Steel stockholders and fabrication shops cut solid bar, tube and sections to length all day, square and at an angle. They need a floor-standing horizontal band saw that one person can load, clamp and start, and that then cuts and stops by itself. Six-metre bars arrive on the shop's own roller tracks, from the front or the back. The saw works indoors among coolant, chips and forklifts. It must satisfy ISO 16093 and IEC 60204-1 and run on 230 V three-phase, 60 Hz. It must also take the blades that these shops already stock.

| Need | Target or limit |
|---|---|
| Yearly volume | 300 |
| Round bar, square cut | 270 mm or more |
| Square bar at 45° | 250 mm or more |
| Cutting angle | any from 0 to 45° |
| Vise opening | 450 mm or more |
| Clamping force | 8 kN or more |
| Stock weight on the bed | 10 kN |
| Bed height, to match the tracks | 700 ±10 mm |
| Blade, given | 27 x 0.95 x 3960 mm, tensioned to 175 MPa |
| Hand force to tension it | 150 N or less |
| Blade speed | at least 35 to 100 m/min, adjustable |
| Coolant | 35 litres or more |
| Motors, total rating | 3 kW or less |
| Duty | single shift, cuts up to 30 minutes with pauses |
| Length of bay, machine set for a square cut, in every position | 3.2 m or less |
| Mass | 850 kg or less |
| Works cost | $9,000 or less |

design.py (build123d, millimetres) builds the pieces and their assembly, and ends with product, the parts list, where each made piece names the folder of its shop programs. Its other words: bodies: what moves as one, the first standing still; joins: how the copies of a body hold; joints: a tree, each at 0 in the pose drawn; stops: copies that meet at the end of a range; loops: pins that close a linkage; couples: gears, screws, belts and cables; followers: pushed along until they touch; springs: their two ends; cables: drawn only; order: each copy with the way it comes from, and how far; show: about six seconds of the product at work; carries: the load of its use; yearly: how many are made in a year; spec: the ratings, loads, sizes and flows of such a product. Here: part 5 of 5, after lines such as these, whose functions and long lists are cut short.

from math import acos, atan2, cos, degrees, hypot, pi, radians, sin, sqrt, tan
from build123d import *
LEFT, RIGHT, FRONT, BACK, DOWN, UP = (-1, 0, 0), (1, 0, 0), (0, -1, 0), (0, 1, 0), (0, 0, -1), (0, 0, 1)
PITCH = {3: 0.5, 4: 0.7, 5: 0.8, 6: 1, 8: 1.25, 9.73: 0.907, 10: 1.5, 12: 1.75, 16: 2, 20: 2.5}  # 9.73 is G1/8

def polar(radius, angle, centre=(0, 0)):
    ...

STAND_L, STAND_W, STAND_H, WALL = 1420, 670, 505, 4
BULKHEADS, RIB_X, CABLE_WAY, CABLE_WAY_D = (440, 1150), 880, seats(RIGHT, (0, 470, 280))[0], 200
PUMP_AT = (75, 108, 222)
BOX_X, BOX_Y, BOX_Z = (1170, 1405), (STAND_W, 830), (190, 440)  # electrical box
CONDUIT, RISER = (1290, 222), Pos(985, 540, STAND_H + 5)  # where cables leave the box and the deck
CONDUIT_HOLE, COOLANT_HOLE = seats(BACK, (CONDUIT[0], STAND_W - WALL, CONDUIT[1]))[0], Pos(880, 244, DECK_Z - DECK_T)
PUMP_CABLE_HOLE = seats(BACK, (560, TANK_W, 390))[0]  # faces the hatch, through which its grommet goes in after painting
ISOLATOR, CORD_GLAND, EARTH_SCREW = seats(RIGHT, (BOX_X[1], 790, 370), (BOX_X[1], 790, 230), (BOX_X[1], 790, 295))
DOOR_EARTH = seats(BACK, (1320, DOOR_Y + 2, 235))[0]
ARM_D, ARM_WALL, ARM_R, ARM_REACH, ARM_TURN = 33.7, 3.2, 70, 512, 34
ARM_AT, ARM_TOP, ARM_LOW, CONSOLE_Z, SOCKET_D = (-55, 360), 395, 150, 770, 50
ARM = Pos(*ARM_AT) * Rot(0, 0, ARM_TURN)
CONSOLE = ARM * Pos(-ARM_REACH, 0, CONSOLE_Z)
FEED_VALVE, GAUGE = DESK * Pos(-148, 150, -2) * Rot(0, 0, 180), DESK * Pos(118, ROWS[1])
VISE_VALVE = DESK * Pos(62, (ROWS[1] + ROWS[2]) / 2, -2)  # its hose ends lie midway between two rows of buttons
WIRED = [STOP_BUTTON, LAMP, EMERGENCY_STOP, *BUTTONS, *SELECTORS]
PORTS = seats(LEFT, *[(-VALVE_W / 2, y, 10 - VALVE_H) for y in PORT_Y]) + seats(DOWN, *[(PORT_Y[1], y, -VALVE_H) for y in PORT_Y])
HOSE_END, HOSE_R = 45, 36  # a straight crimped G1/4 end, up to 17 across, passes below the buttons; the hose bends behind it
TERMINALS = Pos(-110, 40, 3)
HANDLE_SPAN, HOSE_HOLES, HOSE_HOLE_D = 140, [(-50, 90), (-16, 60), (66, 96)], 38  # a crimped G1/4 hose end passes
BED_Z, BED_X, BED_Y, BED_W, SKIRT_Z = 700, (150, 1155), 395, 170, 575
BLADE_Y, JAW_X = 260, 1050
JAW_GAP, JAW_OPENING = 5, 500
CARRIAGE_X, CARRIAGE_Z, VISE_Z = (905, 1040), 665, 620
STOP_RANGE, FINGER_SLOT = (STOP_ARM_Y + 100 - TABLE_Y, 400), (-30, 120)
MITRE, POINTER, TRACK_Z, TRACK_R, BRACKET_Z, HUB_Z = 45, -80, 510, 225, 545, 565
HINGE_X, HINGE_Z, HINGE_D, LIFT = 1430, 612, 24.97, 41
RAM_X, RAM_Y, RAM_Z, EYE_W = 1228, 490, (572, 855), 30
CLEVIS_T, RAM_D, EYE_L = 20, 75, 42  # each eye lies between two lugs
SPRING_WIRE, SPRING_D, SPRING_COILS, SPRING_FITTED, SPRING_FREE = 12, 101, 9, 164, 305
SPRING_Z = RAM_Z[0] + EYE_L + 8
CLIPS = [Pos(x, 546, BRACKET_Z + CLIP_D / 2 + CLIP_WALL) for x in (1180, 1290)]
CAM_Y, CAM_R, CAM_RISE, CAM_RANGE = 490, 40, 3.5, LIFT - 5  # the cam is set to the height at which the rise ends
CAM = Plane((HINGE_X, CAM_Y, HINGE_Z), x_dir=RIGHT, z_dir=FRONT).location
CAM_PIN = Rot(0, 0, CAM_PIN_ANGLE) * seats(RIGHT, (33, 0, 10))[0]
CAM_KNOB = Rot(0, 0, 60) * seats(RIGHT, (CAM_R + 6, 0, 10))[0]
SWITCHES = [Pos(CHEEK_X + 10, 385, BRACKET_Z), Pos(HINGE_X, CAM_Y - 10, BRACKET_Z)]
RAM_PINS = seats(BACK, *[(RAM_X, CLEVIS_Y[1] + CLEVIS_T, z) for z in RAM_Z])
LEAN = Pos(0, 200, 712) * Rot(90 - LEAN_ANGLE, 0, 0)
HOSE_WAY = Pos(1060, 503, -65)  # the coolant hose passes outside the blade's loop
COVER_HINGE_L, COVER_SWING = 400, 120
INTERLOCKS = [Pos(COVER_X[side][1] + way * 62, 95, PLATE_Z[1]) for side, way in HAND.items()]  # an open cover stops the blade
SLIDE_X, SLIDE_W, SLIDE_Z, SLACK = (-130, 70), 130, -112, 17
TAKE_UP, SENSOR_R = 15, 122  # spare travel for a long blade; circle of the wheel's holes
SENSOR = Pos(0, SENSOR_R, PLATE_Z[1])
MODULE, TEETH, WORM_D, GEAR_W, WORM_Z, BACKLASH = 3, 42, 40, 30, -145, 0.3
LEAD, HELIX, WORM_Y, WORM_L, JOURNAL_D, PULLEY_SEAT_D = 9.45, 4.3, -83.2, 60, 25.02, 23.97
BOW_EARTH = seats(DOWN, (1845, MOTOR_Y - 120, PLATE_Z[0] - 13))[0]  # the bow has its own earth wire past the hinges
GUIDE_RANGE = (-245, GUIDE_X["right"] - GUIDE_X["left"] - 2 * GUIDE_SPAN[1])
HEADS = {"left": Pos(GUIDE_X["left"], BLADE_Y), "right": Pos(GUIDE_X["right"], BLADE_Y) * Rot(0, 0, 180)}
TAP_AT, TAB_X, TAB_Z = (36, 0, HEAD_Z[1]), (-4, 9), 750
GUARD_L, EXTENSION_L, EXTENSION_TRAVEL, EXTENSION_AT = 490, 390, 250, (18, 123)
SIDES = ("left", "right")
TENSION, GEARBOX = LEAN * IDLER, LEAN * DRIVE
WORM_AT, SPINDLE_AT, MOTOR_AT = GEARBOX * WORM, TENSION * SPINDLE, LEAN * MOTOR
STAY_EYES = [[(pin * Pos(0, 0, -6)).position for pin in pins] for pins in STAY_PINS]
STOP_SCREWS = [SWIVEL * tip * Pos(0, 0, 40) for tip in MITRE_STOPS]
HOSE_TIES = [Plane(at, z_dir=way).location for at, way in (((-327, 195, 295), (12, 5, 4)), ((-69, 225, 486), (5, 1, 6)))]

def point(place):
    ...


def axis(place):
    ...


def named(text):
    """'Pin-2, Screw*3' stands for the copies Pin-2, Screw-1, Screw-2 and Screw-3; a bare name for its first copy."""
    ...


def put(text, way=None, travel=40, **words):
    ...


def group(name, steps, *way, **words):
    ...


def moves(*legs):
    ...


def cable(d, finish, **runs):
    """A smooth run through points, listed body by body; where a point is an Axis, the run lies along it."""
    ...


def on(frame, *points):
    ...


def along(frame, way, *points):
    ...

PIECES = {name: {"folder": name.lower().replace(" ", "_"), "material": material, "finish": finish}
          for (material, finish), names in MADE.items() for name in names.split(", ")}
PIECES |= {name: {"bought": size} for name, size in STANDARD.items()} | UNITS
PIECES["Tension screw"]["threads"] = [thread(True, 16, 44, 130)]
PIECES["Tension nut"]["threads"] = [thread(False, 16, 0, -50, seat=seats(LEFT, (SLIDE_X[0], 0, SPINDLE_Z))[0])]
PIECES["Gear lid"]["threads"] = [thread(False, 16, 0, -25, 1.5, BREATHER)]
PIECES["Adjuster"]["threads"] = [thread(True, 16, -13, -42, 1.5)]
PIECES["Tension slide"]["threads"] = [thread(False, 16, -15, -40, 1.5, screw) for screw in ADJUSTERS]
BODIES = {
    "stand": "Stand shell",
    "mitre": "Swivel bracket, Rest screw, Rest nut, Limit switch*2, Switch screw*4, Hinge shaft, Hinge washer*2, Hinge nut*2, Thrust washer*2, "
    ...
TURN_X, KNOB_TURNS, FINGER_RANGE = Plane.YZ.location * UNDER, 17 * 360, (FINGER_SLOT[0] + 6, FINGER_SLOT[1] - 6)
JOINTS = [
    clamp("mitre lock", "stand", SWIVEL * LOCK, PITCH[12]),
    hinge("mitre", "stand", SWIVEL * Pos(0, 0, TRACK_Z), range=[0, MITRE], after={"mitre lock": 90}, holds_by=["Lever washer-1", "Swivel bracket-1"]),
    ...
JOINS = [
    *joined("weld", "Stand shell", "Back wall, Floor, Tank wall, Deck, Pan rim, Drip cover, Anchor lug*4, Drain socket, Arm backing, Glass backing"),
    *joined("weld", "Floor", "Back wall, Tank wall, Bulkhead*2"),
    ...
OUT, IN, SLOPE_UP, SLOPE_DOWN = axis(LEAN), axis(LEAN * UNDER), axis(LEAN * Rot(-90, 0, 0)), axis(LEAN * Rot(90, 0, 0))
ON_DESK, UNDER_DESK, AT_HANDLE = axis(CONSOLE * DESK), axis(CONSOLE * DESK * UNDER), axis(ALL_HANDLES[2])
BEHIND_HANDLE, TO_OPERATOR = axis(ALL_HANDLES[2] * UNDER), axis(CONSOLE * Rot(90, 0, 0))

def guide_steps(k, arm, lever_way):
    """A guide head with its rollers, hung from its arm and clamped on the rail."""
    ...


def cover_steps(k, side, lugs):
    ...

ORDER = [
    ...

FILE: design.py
    put("Switchgear", BACK, 200), put("Switchgear screw*2", BACK, 200), put("Isolator, Cord gland, Earth screw", RIGHT, 50),
    *[put(text, path=[[-60, 0, 0], [0, 70, 0]]) for text in ("Panel nut*11..12", "Earth nut-1", "Earth lug", "Earth nut-2")],
    *group("door", [put("Box door"), put("Door gasket", FRONT), put("Earth screw-3", BACK),
                    *[put(name, FRONT) for name in ("Earth nut-3", "Earth lug-3", "Earth nut-4")]], BACK), put("Box screw*4", BACK),

    *[step for k, screw in enumerate(STOP_SCREWS, 1) for step in (put(f"Mitre nut-{k}", axis(screw)), put(f"Mitre screw-{k}", axis(screw), 45))],
    put("Track shim*3, Pivot shim", UP),
    put("Track", UP, 150), put("Track screw*3", UP, 60), put("Swivel bracket", UP, 150), put("Pivot sleeve", UP, 80), put("Pivot screw", UP, 90),
    put("Lever washer-1", UP), put("Mitre lever", UP, 70), put("Rest nut", UP), put("Rest screw", UP, 60),
    put("Limit switch*2, Switch plunger*2", UP), put("Switch screw*4", UP), put("Cable clip*2", UP), put("Clip screw*2", UP),
    *group("bed", [put("Bed"), put("Carriage", LEFT, 880), put("Vise barrel, Vise rod", LEFT, 900), put("Saddle screw*4", UP),
                   put("Vise nut", path=[[20, 0, 0], [0, 0, -80]])], UP, 260),
    *[put(text, path=[[0, 0, -70], [60, 0, 0], [0, 400, 0]]) for text in ("Sealing ring*3..6", "Leg screw*4")],
    put("Jaw*2", UP), put("Jaw screw*4", UP, 230), put("Fence", UP, 200), put("Fence screw*2", LEFT),
    put("Power pack", path=[[0, 0, 15], [0, 340, 0]]), put("Pack screw*4", UP, 25), put("Stand nut*4", DOWN, 20), put("Hatch", BACK), put("Hatch screw*4", BACK),
    *group("roller", [put("Roller"), put("Roller spindle", LEFT, 300), put("Roller inner ring-1, Roller outer ring-1", LEFT),
                      put("Roller inner ring-2, Roller outer ring-2", RIGHT)], UP, 70),
    put("Roller screw-1", LEFT), put("Roller screw-2", RIGHT),
    *group("ram", [put("Lift barrel, Lift rod"), put("Ring nut", DOWN, 220), put("Balance spring", DOWN, 200),
                   put("Spring seat", DOWN), put("Rod eye", DOWN)], UP, 400),
    put("Ram pin-1", BACK, 80), put("Ram circlip-1", FRONT, 8),
    *group("bow", [
        put("Beam"), put("Idler plate, Drive plate", IN), put("Rail bracket*2", OUT), put("Return guard", SLOPE_DOWN),
        put("Knob lug*6, Stay lug*3..4, Guard rest", OUT, 80), put("Thrust block", IN), put("Tension gauge", LEFT), put("Cheek", IN),
        put("Spine web", IN), put("Spine", IN), put("Motor rib", IN), put("Ram lug*2", LEFT),
        *group("hinge", [put("Hinge barrel"), put("Front ear", FRONT), put("Hinge ear", BACK, 130)], RIGHT),
        put("Needle bearing-1", FRONT), put("Needle bearing-2", BACK), put("Striker nut", DOWN), put("Striker", DOWN),
        put("Blade sensor", IN, 50), put("Sensor nut-1", OUT), put("Sensor nut-2", IN),
        put("Interlock switch*2, Bow grommet", OUT), put("Interlock screw*4", OUT),
        put("Tension slide", IN), put("Gib*2", IN), put("Gib screw*6", IN, 60),
        *group("spindle", [put("Tension screw"), put("Thrust bearing", RIGHT, 180), put("Disc springs", RIGHT, 180)], LEFT, 190),
        put("Shaft collar", path=[[112, 0, 0]]), put("Tension nut", path=[[105, 0, 0]]), put("Tension nut screw*2", IN, 90),
        put("Tension crank", LEFT), put("Crank pin", axis(SPINDLE_AT * Rot(90, 0, 0))),
        put("Adjuster*3", IN, 50), put("Idler axle", OUT), put("Lock screw*3", IN, 60),
        *group("idler", [put("Idler wheel"), put("Idler inner ring-1, Idler outer ring-1", IN), put("Idler spacer", OUT),
                         put("Idler inner ring-2, Idler outer ring-2", OUT)], OUT, 70), put("Idler nut", OUT),
        *group("gearbox", [
            put("Gear case"), put("Output inner ring-1, Output outer ring-1", IN, 100),
            *group("output", [put("Output shaft"), put("Gear key-1", SLOPE_DOWN), put("Gear key-2", SLOPE_UP), put("Worm wheel", IN, 80),
                              put("Output inner ring-2, Output outer ring-2", IN)], IN, 170),
            put("Output seal", OUT, 80),
            *group("worm", [put("Worm neck"), put("Worm inner ring-2, Worm outer ring-2", LEFT, 100), put("Worm", LEFT, 230)],
                   RIGHT, 200, lead=LEAD, at=point(WORM_AT)), put("Cap screw*5..8", RIGHT),
            put("Worm inner ring-1, Worm outer ring-1", LEFT), put("Worm shim", LEFT), put("Worm cap", LEFT), put("Cap screw*4", LEFT),
            put("Worm seal", RIGHT, 90), put("Gear lid", IN), put("Lid dowel*2", IN),
            put("Lid screw*6", IN, 50), put("Sealing ring-2", IN), put("Breather, Drain plug-2", IN),
            put("Pulley key", SLOPE_UP), put("Worm pulley", RIGHT, 110),
            put("Pulley screw-2", SLOPE_DOWN, 80)], path=moves((IN, 18), (SLOPE_UP, 40), (IN, 130))),
        put("Case screw*4", OUT), put("Wheel key-1", SLOPE_DOWN), put("Wheel key-2", SLOPE_UP),
        put("Drive wheel", OUT, 60), put("Wheel washer", OUT), put("Wheel screw", OUT),
        *group("motor", [put("Motor housing, Motor cowl, Motor shaft"), put("Motor pulley, Speed stem, Speed knob", LEFT, 70),
                         put("Pulley screw-1", SLOPE_DOWN, 80), put("Motor plate", OUT),
                         *[put(f"Motor {name}*{pair}", path=moves((IN, 26), (way, 60)))
                           for pair, way in (("5..6", SLOPE_DOWN), ("7..8", SLOPE_UP)) for name in ("washer", "screw")]], IN, 60),
        put("Motor washer*4", IN, 28), put("Motor screw*4", IN, 28), put("Earth lug-2", IN, 20), put("Earth screw-2", IN, 20),
        put("Belt", in_place="threaded"), put("Shutter", path=moves((SLOPE_UP, 100), (LEFT, 45), (IN, 180))), put("Shutter screw*2", IN),
        *group("belt guard", [put("Belt guard"), put("Belt guard left", LEFT), put("Belt guard right", RIGHT)], IN, 220), put("Guard screw*2", IN),
        put("Wheel shield", LEFT, 110), put("Guard screw*3..4", LEFT, 15),
        put("Cam circlip-1", BACK, 70), put("Cam pin", axis(CAM * CAM_PIN), 18), put("Height cam", BACK, 70), put("Cam circlip-2", BACK, 50),
        put("Cam knob", axis(CAM * CAM_KNOB), 18),
        put("Rail shim*4", FRONT), put("Rail", FRONT), put("Rail screw*4", FRONT), put("Scale", FRONT), put("Scale screw*3", FRONT),
        *guide_steps(1, "Left arm", FRONT), *guide_steps(2, "Right arm", BACK),
        put("Blade", in_place="threaded"),
        *group("guard", [put("Blade guard"), put("Guard extension", IN), put("Extension screw*2", OUT),
                         *[put(f"{name}*2", IN) for name in ("Extension washer", "Wave washer", "Extension nut")]], path=moves((FRONT, 1), (OUT, 80))),
        put("Blade guard screw*2", FRONT),
        *group("brush", [put("Brush arm"), put("Brush", BACK), put("Brush pin", BACK, 60)], FRONT, 70), put("Brush arm screw*2", FRONT),
        *group("hood", [put("Hood top"), put("Hood left", LEFT), put("Hood right", RIGHT), put("Coolant tee", DOWN), put("Guard screw-14", UP)], OUT, 400),
        put("Guard screw*5..7", SLOPE_UP), *cover_steps(1, "Left", "Side wall"), *cover_steps(2, "Right", "Cover lip"),
        put("Guard screw*8..13", SLOPE_UP),
        put("Cover knob*2, Cover knob*4..5", SLOPE_DOWN), put("Cover knob-3", LEFT), put("Cover knob-6", RIGHT)], UP, 250),
    put("Thrust washer*2", RIGHT, 120), put("Hinge shaft", BACK, 330), put("Hinge washer-1", FRONT, 25), put("Hinge nut-1", FRONT, 25),
    put("Hinge washer-2", BACK), put("Hinge nut-2", BACK), put("Ram pin-2", BACK, 80),
    put("Ram circlip-2", path=moves((FRONT, 6), (LEFT, 60), (BACK, 200))),
    put("Chip basket*2", path=moves((UP, 150), (FRONT, 16), (UP, 70), (FRONT, 250))), put("Stop rod", FRONT), put("Set screw", UP),
    *group("length stop", [put("Stop arm"), put("Stop finger", BACK), put("Lever washer-2", FRONT), put("Stop lever", FRONT, 50)], FRONT, 400),
    put("Stop knob", RIGHT),
    *group("arm bracket", [put("Arm plate"), put("Arm bracket", LEFT), put("Arm socket", UP, 120)], LEFT, 40), put("Arm plate screw*6", LEFT),
    *group("arm", [put("Console arm"), put("Console flange", UP, 50)], DOWN, 120), put("Arm screw", BACK),
    put("Console floor", UP), *[put(name, DOWN) for name in named("Flange screw*4")], put("Flange nut*4", UP),
    put("Console grommet*3, Terminals", UP), put("Terminal screw*2", UP),
    *group("console", [
        put("Console shell"), put("Clinch nut*5..8", path=moves((UP, 10), (AT_HANDLE, 340))), put("Console end", BEHIND_HANDLE), put("Console handle end", AT_HANDLE), put("Handle-3", AT_HANDLE),
        put("Handle screw*5..6", AT_HANDLE),
        *[put(f"Handle nut-{k}", path=moves((BEHIND_HANDLE, 30), (TO_OPERATOR, way), (DOWN, 90))) for k, way in ((5, -40), (6, 40))],
        put("Valve body*2", path=moves((UNDER_DESK, 10), (TO_OPERATOR, 30), (DOWN, 130))), put("Valve screw*4", ON_DESK),
        put("Button*4, Button cap*4, Stop button, Stop cap, Emergency stop, Mushroom head, Power lamp, Selector*2, Selector grip*2, "
            "Feed valve, Vise valve, Gauge, Gauge dial", ON_DESK, 50),
        put("Panel nut*10", path=moves((UNDER_DESK, 45), (TO_OPERATOR, 12), (DOWN, 120)))], UP, 60),
    put("Console screw*4", DOWN), put("Cable tie*5, Hose tie*2", in_place="tied"),
]

RUBBER, GREEN = "black rubber", "#9ab820 plastic"  # hoses bend at 4 to 5 diameters or more, cables at 3 or more


def mouth(place, z=0):
    return along(place, UP, (0, 0, z))


def port(valve, k, end=HOSE_END):
    """Straight out through the crimped end."""
    return along(CONSOLE * valve * PORTS[k], UP, (0, 0, 0), (0, 0, end))


def from_side(valve, k, run):
    """From a side port, in one bend behind the crimped end, to the start of a run."""
    start, end = port(valve, k)
    reach = run[0].position - end.position
    plane = Plane(end.position, x_dir=end.direction, z_dir=end.direction.cross(reach))
    x, y = reach.dot(plane.x_dir), reach.dot(plane.y_dir) - HOSE_R
    turn = 90 + degrees(atan2(y, x) - acos(HOSE_R / hypot(x, y)))
    bend = [Axis(polar(HOSE_R, a - 90, (0, HOSE_R)), polar(1, a)) for a in (0, turn / 3, 2 * turn / 3, turn)]
    return [start, *[stop.located(plane.location) for stop in bend], *run]


def from_console(hole, shift, inward, aside):
    """Through the console's floor and down the arm's riser."""
    slant = [(18, 36, 100), (-65, 55, 100), (0, -15, 100)][hole]
    return along(CONSOLE * Pos(HOSE_HOLES[hole]), slant, shift) + along(ARM, UP, *[(inward - ARM_REACH, aside, z) for z in (530, 360)])


def along_leg(inward, aside):
    """Round the arm's bend, and along it to the stand."""
    centre = (ARM_R - ARM_REACH, ARM_LOW + ARM_R)
    bend = [(polar(ARM_R - inward, a, centre), polar(1, a + 90)) for a in (180, 225, 270)] + [((-160, ARM_LOW + inward), (1, 0))]
    return [Axis((x, aside, z), (u, 0, w)).located(ARM) for (x, z), (u, w) in bend]


def to_pack(k):
    """In through the hose opening and the bulkhead to a port of the manifold."""
    x, r = 840 + 25 * k, 55 + 10 * k
    return [(-30, 310 + 9 * k, 215), (30, 325 + 9 * k, 210), (444, 410, 250 + 12 * k), Axis((x - r, 420 - r, 195), RIGHT),
            (*polar(r, -45, (x - r, 420)), 195), Axis((x, 420, 195), BACK)]


def from_box(k):
    """From the terminals through the back wall and the bulkhead."""
    start, (x, z) = 1212 + 9 * k, polar(12, 45 * k, CONDUIT)
    y_way, z_way = polar(30, 45 * k, (CABLE_WAY.position.Y, CABLE_WAY.position.Z))
    return [Axis((start, BOX_Y[0] + 47, 304), BACK), ((start + x) / 2, 776, (304 + z) / 2), Axis((x, BOX_Y[0] + 47, z), BACK),
            Axis((x, 610, z), BACK), Axis((BULKHEADS[1], y_way, z_way), RIGHT)]


def up_riser(k):
    """Through the deck, and on to the bracket's first clip; the slack for the swing slides in the riser."""
    x, y = polar(11, 60 * k)
    return along(RISER, UP, (x, y, -66), (x, y, -2)) + on(RISER, (x + 3, y + 1, 15))


def along_bracket(k):
    """Through both clips; each line has its own place in the bundle."""
    y, z = [(-2.5, -8), (8, -1), (-10, -3.5), (-10, 3.5), (5.5, -9.5), (-5, -0.5), (8, 7.5), (-1, 7.5)][k]
    return along(CLIPS[0], RIGHT, (-6, y, z)) + along(CLIPS[1], RIGHT, (6, y, z))


def up_to_vise(side):
    """Side by side through both hose ties."""
    low, high = HOSE_TIES[0] * Pos(0, 6.4 * side), HOSE_TIES[1] * Pos(-6.4 * side, 0)
    return mouth(low) + mouth(low, 5) + [(-197 - 4 * side, 217, 356 + 5 * side)] + mouth(high) + mouth(high, 5)


LEAD_WAYS = {4: [(-78, 110, 56)], 7: [(-53, 126, 48)]}  # the leads of the two rear buttons pass round the hoses
PAST_PACK = [(900, 600, 300), (700, 600, 300)]
TAPS = [point(head * Pos(TAP_AT) * Pos(0, 0, 48)) for head in HEADS.values()]
CABLES = [
    cable(9, RUBBER, stand=from_side(VISE_VALVE, 0, from_console(1, (-5, -8), 22, 10))
          + [(-437, 118, 303), (-393, 154, 282), *up_to_vise(1), (-23, 262, 561), (-3, 321, 553), (-58, 370, 524), (-134, 350, 551),
             (-183, 322, 672), (-126, 365, 714), Axis((-85, BED_Y, VISE_Z + 38), UP)]),
    cable(9, RUBBER, stand=[Axis((465, BED_Y - 27, VISE_Z - 27), (0, 1, 1)), (425, 337, 538), (284, 346, 563), (125, 331, 607), (-15, 275, 550),
                            *up_to_vise(-1)[::-1], (-364, 199, 242), (-362, 208, 220), (-270, 261, 181), (-150, 285, 205), *to_pack(0)]),
    cable(9, RUBBER, stand=from_side(VISE_VALVE, 1, from_console(1, (-4, 3), 20, 20))
          + [(-411, 138, 242), (-300, 215, 185), (-150, 285, 192), *to_pack(1)]),
    cable(7, RUBBER, stand=port(VISE_VALVE, 2) + from_console(2, (7, 1), -8, 24) + along_leg(-8, 24)
          + [(-78, 388, 166), (-32, 404, 178), (24, 383, 187), *to_pack(4)[2:]]),  # back to the tank
    cable(9, RUBBER, stand=from_side(FEED_VALVE, 1, from_console(0, (-3, -3), 12, 19)) + along_leg(12, 19)
          + [(-134, 296, 206), (-114, 266, 234), (-72, 218, 224), (-47, 227, 165), (-52, 286, 140), (-22, 345, 186), *to_pack(2)[1:]]),
    cable(9, RUBBER, stand=from_side(FEED_VALVE, 0, from_console(0, (-2, 8), 11, 29)) + along_leg(11, 29) + to_pack(3)),
    cable(11, RUBBER, stand=from_box(0) + PAST_PACK + [(444, 520, 290), (30, 392, 200), (-24, 399, 197), (-73, 383, 183)] + along_leg(1, 23)[::-1]
          + from_console(2, (-6, 0), 1, 23)[::-1] + on(CONSOLE * TERMINALS, (139, 40, 42), (88, 13, 45), (48, 0, 12))),
    cable(5, RUBBER, stand=mouth(CONSOLE * GAUGE, -45) + on(CONSOLE, (119, 81, 25), (104, 96, 10), (85, 110, 14))
          + port(VISE_VALVE, 3, 25)[::-1]),  # a DN2 test hose, with short ends
    *[cable(4, RUBBER, stand=mouth(CONSOLE * control, -45) + on(CONSOLE, *LEAD_WAYS.get(k, [])) + mouth(CONSOLE * TERMINALS * Pos(10 * k - 40, 0), 18))
      for k, control in enumerate(sorted(WIRED, key=point))],  # two cores each
    cable(12, RUBBER, stand=[Axis((900, 520, 195), BACK), (929, 600, 248)] + up_riser(0), mitre=[*along_bracket(7), (1357, 555, 600), (1372, 584, 660)],
          lift_barrel=[(1300, 589, 776), (*polar(RAM_D / 2, 60, (RAM_X, RAM_Y)), RAM_Z[1] - 40)]),
    cable(11, RUBBER, stand=from_box(1) + up_riser(1), mitre=[*along_bracket(1), (1418, 620, 587)],
          lift=[(1560, 655, 701), *on(MOTOR_AT, (0, 150, 70)), *along(MOTOR_AT, UP, (0, 126, -45))]),
    *[cable(6, RUBBER, stand=from_box(2 + k) + up_riser(2 + k), mitre=along_bracket(2 + k) + [bend, (x + 10 - 20 * k, y + 12, 556)])
      for k, ((x, y, _), bend) in enumerate(zip(map(point, SWITCHES), ((1343, 482, 553), (1371, 501, 554))))],
    cable(5, RUBBER, stand=from_box(6) + up_riser(4), mitre=[*along_bracket(4), (1389, 572, 619)],
          lift=[(1330, 625, 860), *on(LEAN, (1320, 530, -115), (1240, 590, -100), (1150, 570, -96), (760, 570, -84), (380, 570, -96), (200, 480, -125)),
                *on(TENSION * SENSOR, (25, 25, -71)), *mouth(TENSION * SENSOR, -37)]),
    cable(5, RUBBER, stand=from_box(3) + up_riser(3), mitre=[*along_bracket(6), (1400, 590, 620)],  # through both cover switches in turn
          lift=[(1500, 560, 690), *on(LEAN, (1560, 40, -150), (1679, 61, -141)), *along(LEAN * INTERLOCKS[1], UP, (0, -3, -14), (0, -3, 0))]),

    cable(5, RUBBER, lift=along(LEAN * INTERLOCKS[1], UP, (0, 3, 0), (0, 3, -14))  # back below the belt guard, and over the spine
          + on(LEAN, (1734, 64, -130), (1619, 42, -104), (1560, 174, -99), (1544, 403, -144), (1477, 495, -189), (1368, 539, -189),
               (1297, 580, -132), (1150, 580, -96), (760, 580, -84), (380, 580, -96), (-130, 450, -96), (-165, 260, -96), (-141, 142, -120))
          + mouth(LEAN * INTERLOCKS[0])),
    cable(8, RUBBER, stand=from_box(4) + [(900, 520, 350), (780, 470, 350)]),

    cable(8, RUBBER, stand=from_box(5) + PAST_PACK + [(598, 484, 355), *mouth(PUMP_CABLE_HOLE, WALL / 2), (409, 166, 376), Axis((121, 108, 350), RIGHT)]),
    cable(13, RUBBER, stand=mouth(ISOLATOR, -45) + [(1295, 795, 298)] + along(CORD_GLAND, UP, (0, 0, -45), (0, 0, 26))
          + [(1506, 796, 155), (1488, 819, 61), Axis((1470, 920, 7), BACK)]),  # three phases and earth
    cable(10, RUBBER, stand=on(ISOLATOR, (0, 0, -45)) + [(1352, 765, 370), (1352, BOX_Y[0] + 72, 370)]),  # to the fuses
    cable(4, GREEN, stand=on(EARTH_SCREW, (5.5, 0, -7.7), (30, 0, -40)) + [(1290, 770, 295), (1270, BOX_Y[0] + 47, 288)]),  # earth
    cable(4, GREEN, stand=on(EARTH_SCREW, (-5.5, 0, -7.7), (-30, 0, -40)) + from_box(7)[2:] + up_riser(5), mitre=[*along_bracket(5), (1431, 598, 615)],
          lift=[(1560, 670, 690), (1753, 540, 699), *on(LEAN * BOW_EARTH, (0, -42, 25), (0, -5.5, -0.5))]),
    cable(4, GREEN, stand=on(EARTH_SCREW, (0, 5.5, -7.7)) + [(1350, 775, 262)] + on(DOOR_EARTH, (0, 5.5, -7.7))),
    cable(4, GREEN, lift=on(LEAN * BOW_EARTH, (5.5, 0, -0.5), (20, 0, 40)) + on(MOTOR_AT, (-110, 60, -120), (-52, 110, -120))),
    cable(14, "clear", stand=on(Pos(PUMP_AT), (0, 0, -20), (0, 0, -150))),
    cable(10, "clear", stand=[(115, 108, 245), (769, 230, 331), *along(COOLANT_HOLE, UP, (0, 0, -2), (0, 0, 12)), Axis((940, 244, 525), RIGHT),
                              Axis((970, 244, 525), RIGHT), (1032, 284, 544), (1017, 391, 585), (991, 468, 546)],
          mitre=[*along_bracket(0), (1375, 574, 613)],
          lift=[(1323, 616, 859), *on(LEAN, (1313, 528, -109), (1242, 574, -113)), *on(LEAN * HOSE_WAY, (56, 18, -72)),
                *mouth(LEAN * HOSE_WAY, 1), *on(LEAN * HOSE_WAY, (-11, 2, 89)), (900, 411, 1214), (835, 410, 1224)]),
    cable(8, "clear", lift=[(795, 410, 1224), (660, 370, 1170)], guide=[(596, 310, 1030), (644, 305, 950), (672, 296, 850), TAPS[0]]),
    cable(8, "clear", lift=[(815, 400, 1224), (1080, 340, 1120), (1148, 305, 920), (1148, 296, 850), TAPS[1]]),
]

product = {
    "name": "Semi-automatic mitering horizontal band saw, 12 x 20 in",
    "yearly": 300,
    "pieces": PIECES,
    "bodies": {body: named(text) for body, text in BODIES.items()},
    "joins": JOINS,
    "joints": JOINTS,
    "loops": [{"between": ["lift rod", "mitre"], "at": point(RAM_PINS[0]), "axis": list(BACK)},
              *[{"between": [f"{side} stay rod", "lift"], "at": list(eye), "axis": list(RIGHT)} for side, eye in zip(SIDES, STAY_EYES[1])]],
    "couples": [
        {"follows": "worm", "drive": "motor", "between": named("Worm pulley, Motor pulley"), "belt": "Belt-1"},
        {"follows": "drive", "drive": "worm", "ratio": 1 / TEETH, "between": named("Worm wheel, Worm")},
        {"follows": "idler", "drive": "drive", "between": named("Idler wheel, Drive wheel"), "belt": "Blade-1"},
        {"follows": "tension", "drive": "crank", "ratio": -PITCH[16] / 360, "between": named("Tension nut, Tension screw")},
    ],
    "followers": [{"joint": "lower switch", "between": named("Switch plunger-1, Striker"), "toward": 1},
                  {"joint": "upper switch", "between": named("Switch plunger-2, Height cam"), "toward": 1}],
    "springs": [{"copy": "Balance spring-1", "from": ["lift rod", [RAM_X, RAM_Y, SPRING_Z]],
                 "to": ["lift barrel", [RAM_X, RAM_Y, SPRING_Z + SPRING_FITTED]]}],
    "stops": [{"joint": joint, "at": at, "between": named(pair)} for joint, at, pair in (
        ("lift", 0, "Cheek, Rest screw"), ("lift", LIFT, "Hinge ear, Swivel bracket"), ("mitre", 0, "Swivel bracket, Mitre screw-1"),
        ("mitre", MITRE, "Swivel bracket, Mitre screw-2"), ("vise", -JAW_GAP, "Jaw-2, Jaw-1"), ("vise", JAW_OPENING - JAW_GAP, "Vise rod, Vise barrel"),
        ("guide", GUIDE_RANGE[0], "Clamp plate-1, Rail bracket-1"), ("guide", GUIDE_RANGE[1], "Left arm, Right arm"),
        ("stop.slide", STOP_RANGE[0], "Stop finger, Bed"), *[("finger", end, "Stop lever, Stop arm") for end in FINGER_RANGE],
        *[("height cam", end, "Height cam, Cam pin") for end in (0, CAM_RANGE)],
        ("guard", 0, "Guard extension, Extension screw-1"), ("guard", EXTENSION_TRAVEL, "Guard extension, Extension screw-2"),
        *[("tension", end, "Idler axle, Idler plate") for end in (-TAKE_UP, SLACK)],
        ("left cover", COVER_SWING, "Left cover, Fixed leaf-1"), ("right cover", COVER_SWING, "Right cover, Fixed leaf-2"))],
    "cables": CABLES,
    "order": ORDER,
    "show": [{"move": {"lift": LIFT, "vise": 400, "mitre lock": 90, "guide lock": 90}, "seconds": 1.3},
             {"move": {"mitre": MITRE, "guide": -150}, "seconds": 1},
             {"move": {"mitre lock": 0, "guide lock": 0, "vise": 200}, "seconds": 0.7},
             {"move": {"motor": 360 * TEETH, "lift": 0}, "seconds": 3, "steady": True}],
    "carries": [{"on": ["Bed-1"], "newtons": 10000}],
    "spec": {"size": [None, None, 1346], "grams": 659000, "volts": 230, "watts": 2700,
             "work": [{"drive": "crank", "by": "arm", "out": "tension", "travel": SLACK + TAKE_UP, "newtons": 9000}],
             "flows": [{"of": "cutting oil emulsion", "bar": 0.5, "in": on(head * Pos(TAP_AT), (0, 0, 40))[0],
                        "out": on(head * Pos(TAP_AT), (0, 0, -26))[0], "bore": 4} for head in HEADS.values()],
             "loads": [{"on": "Jaw-1", "newtons": 10900, "way": list(RIGHT), "at": [JAW_X, BED_Y, BED_Z + 150]}]},
}
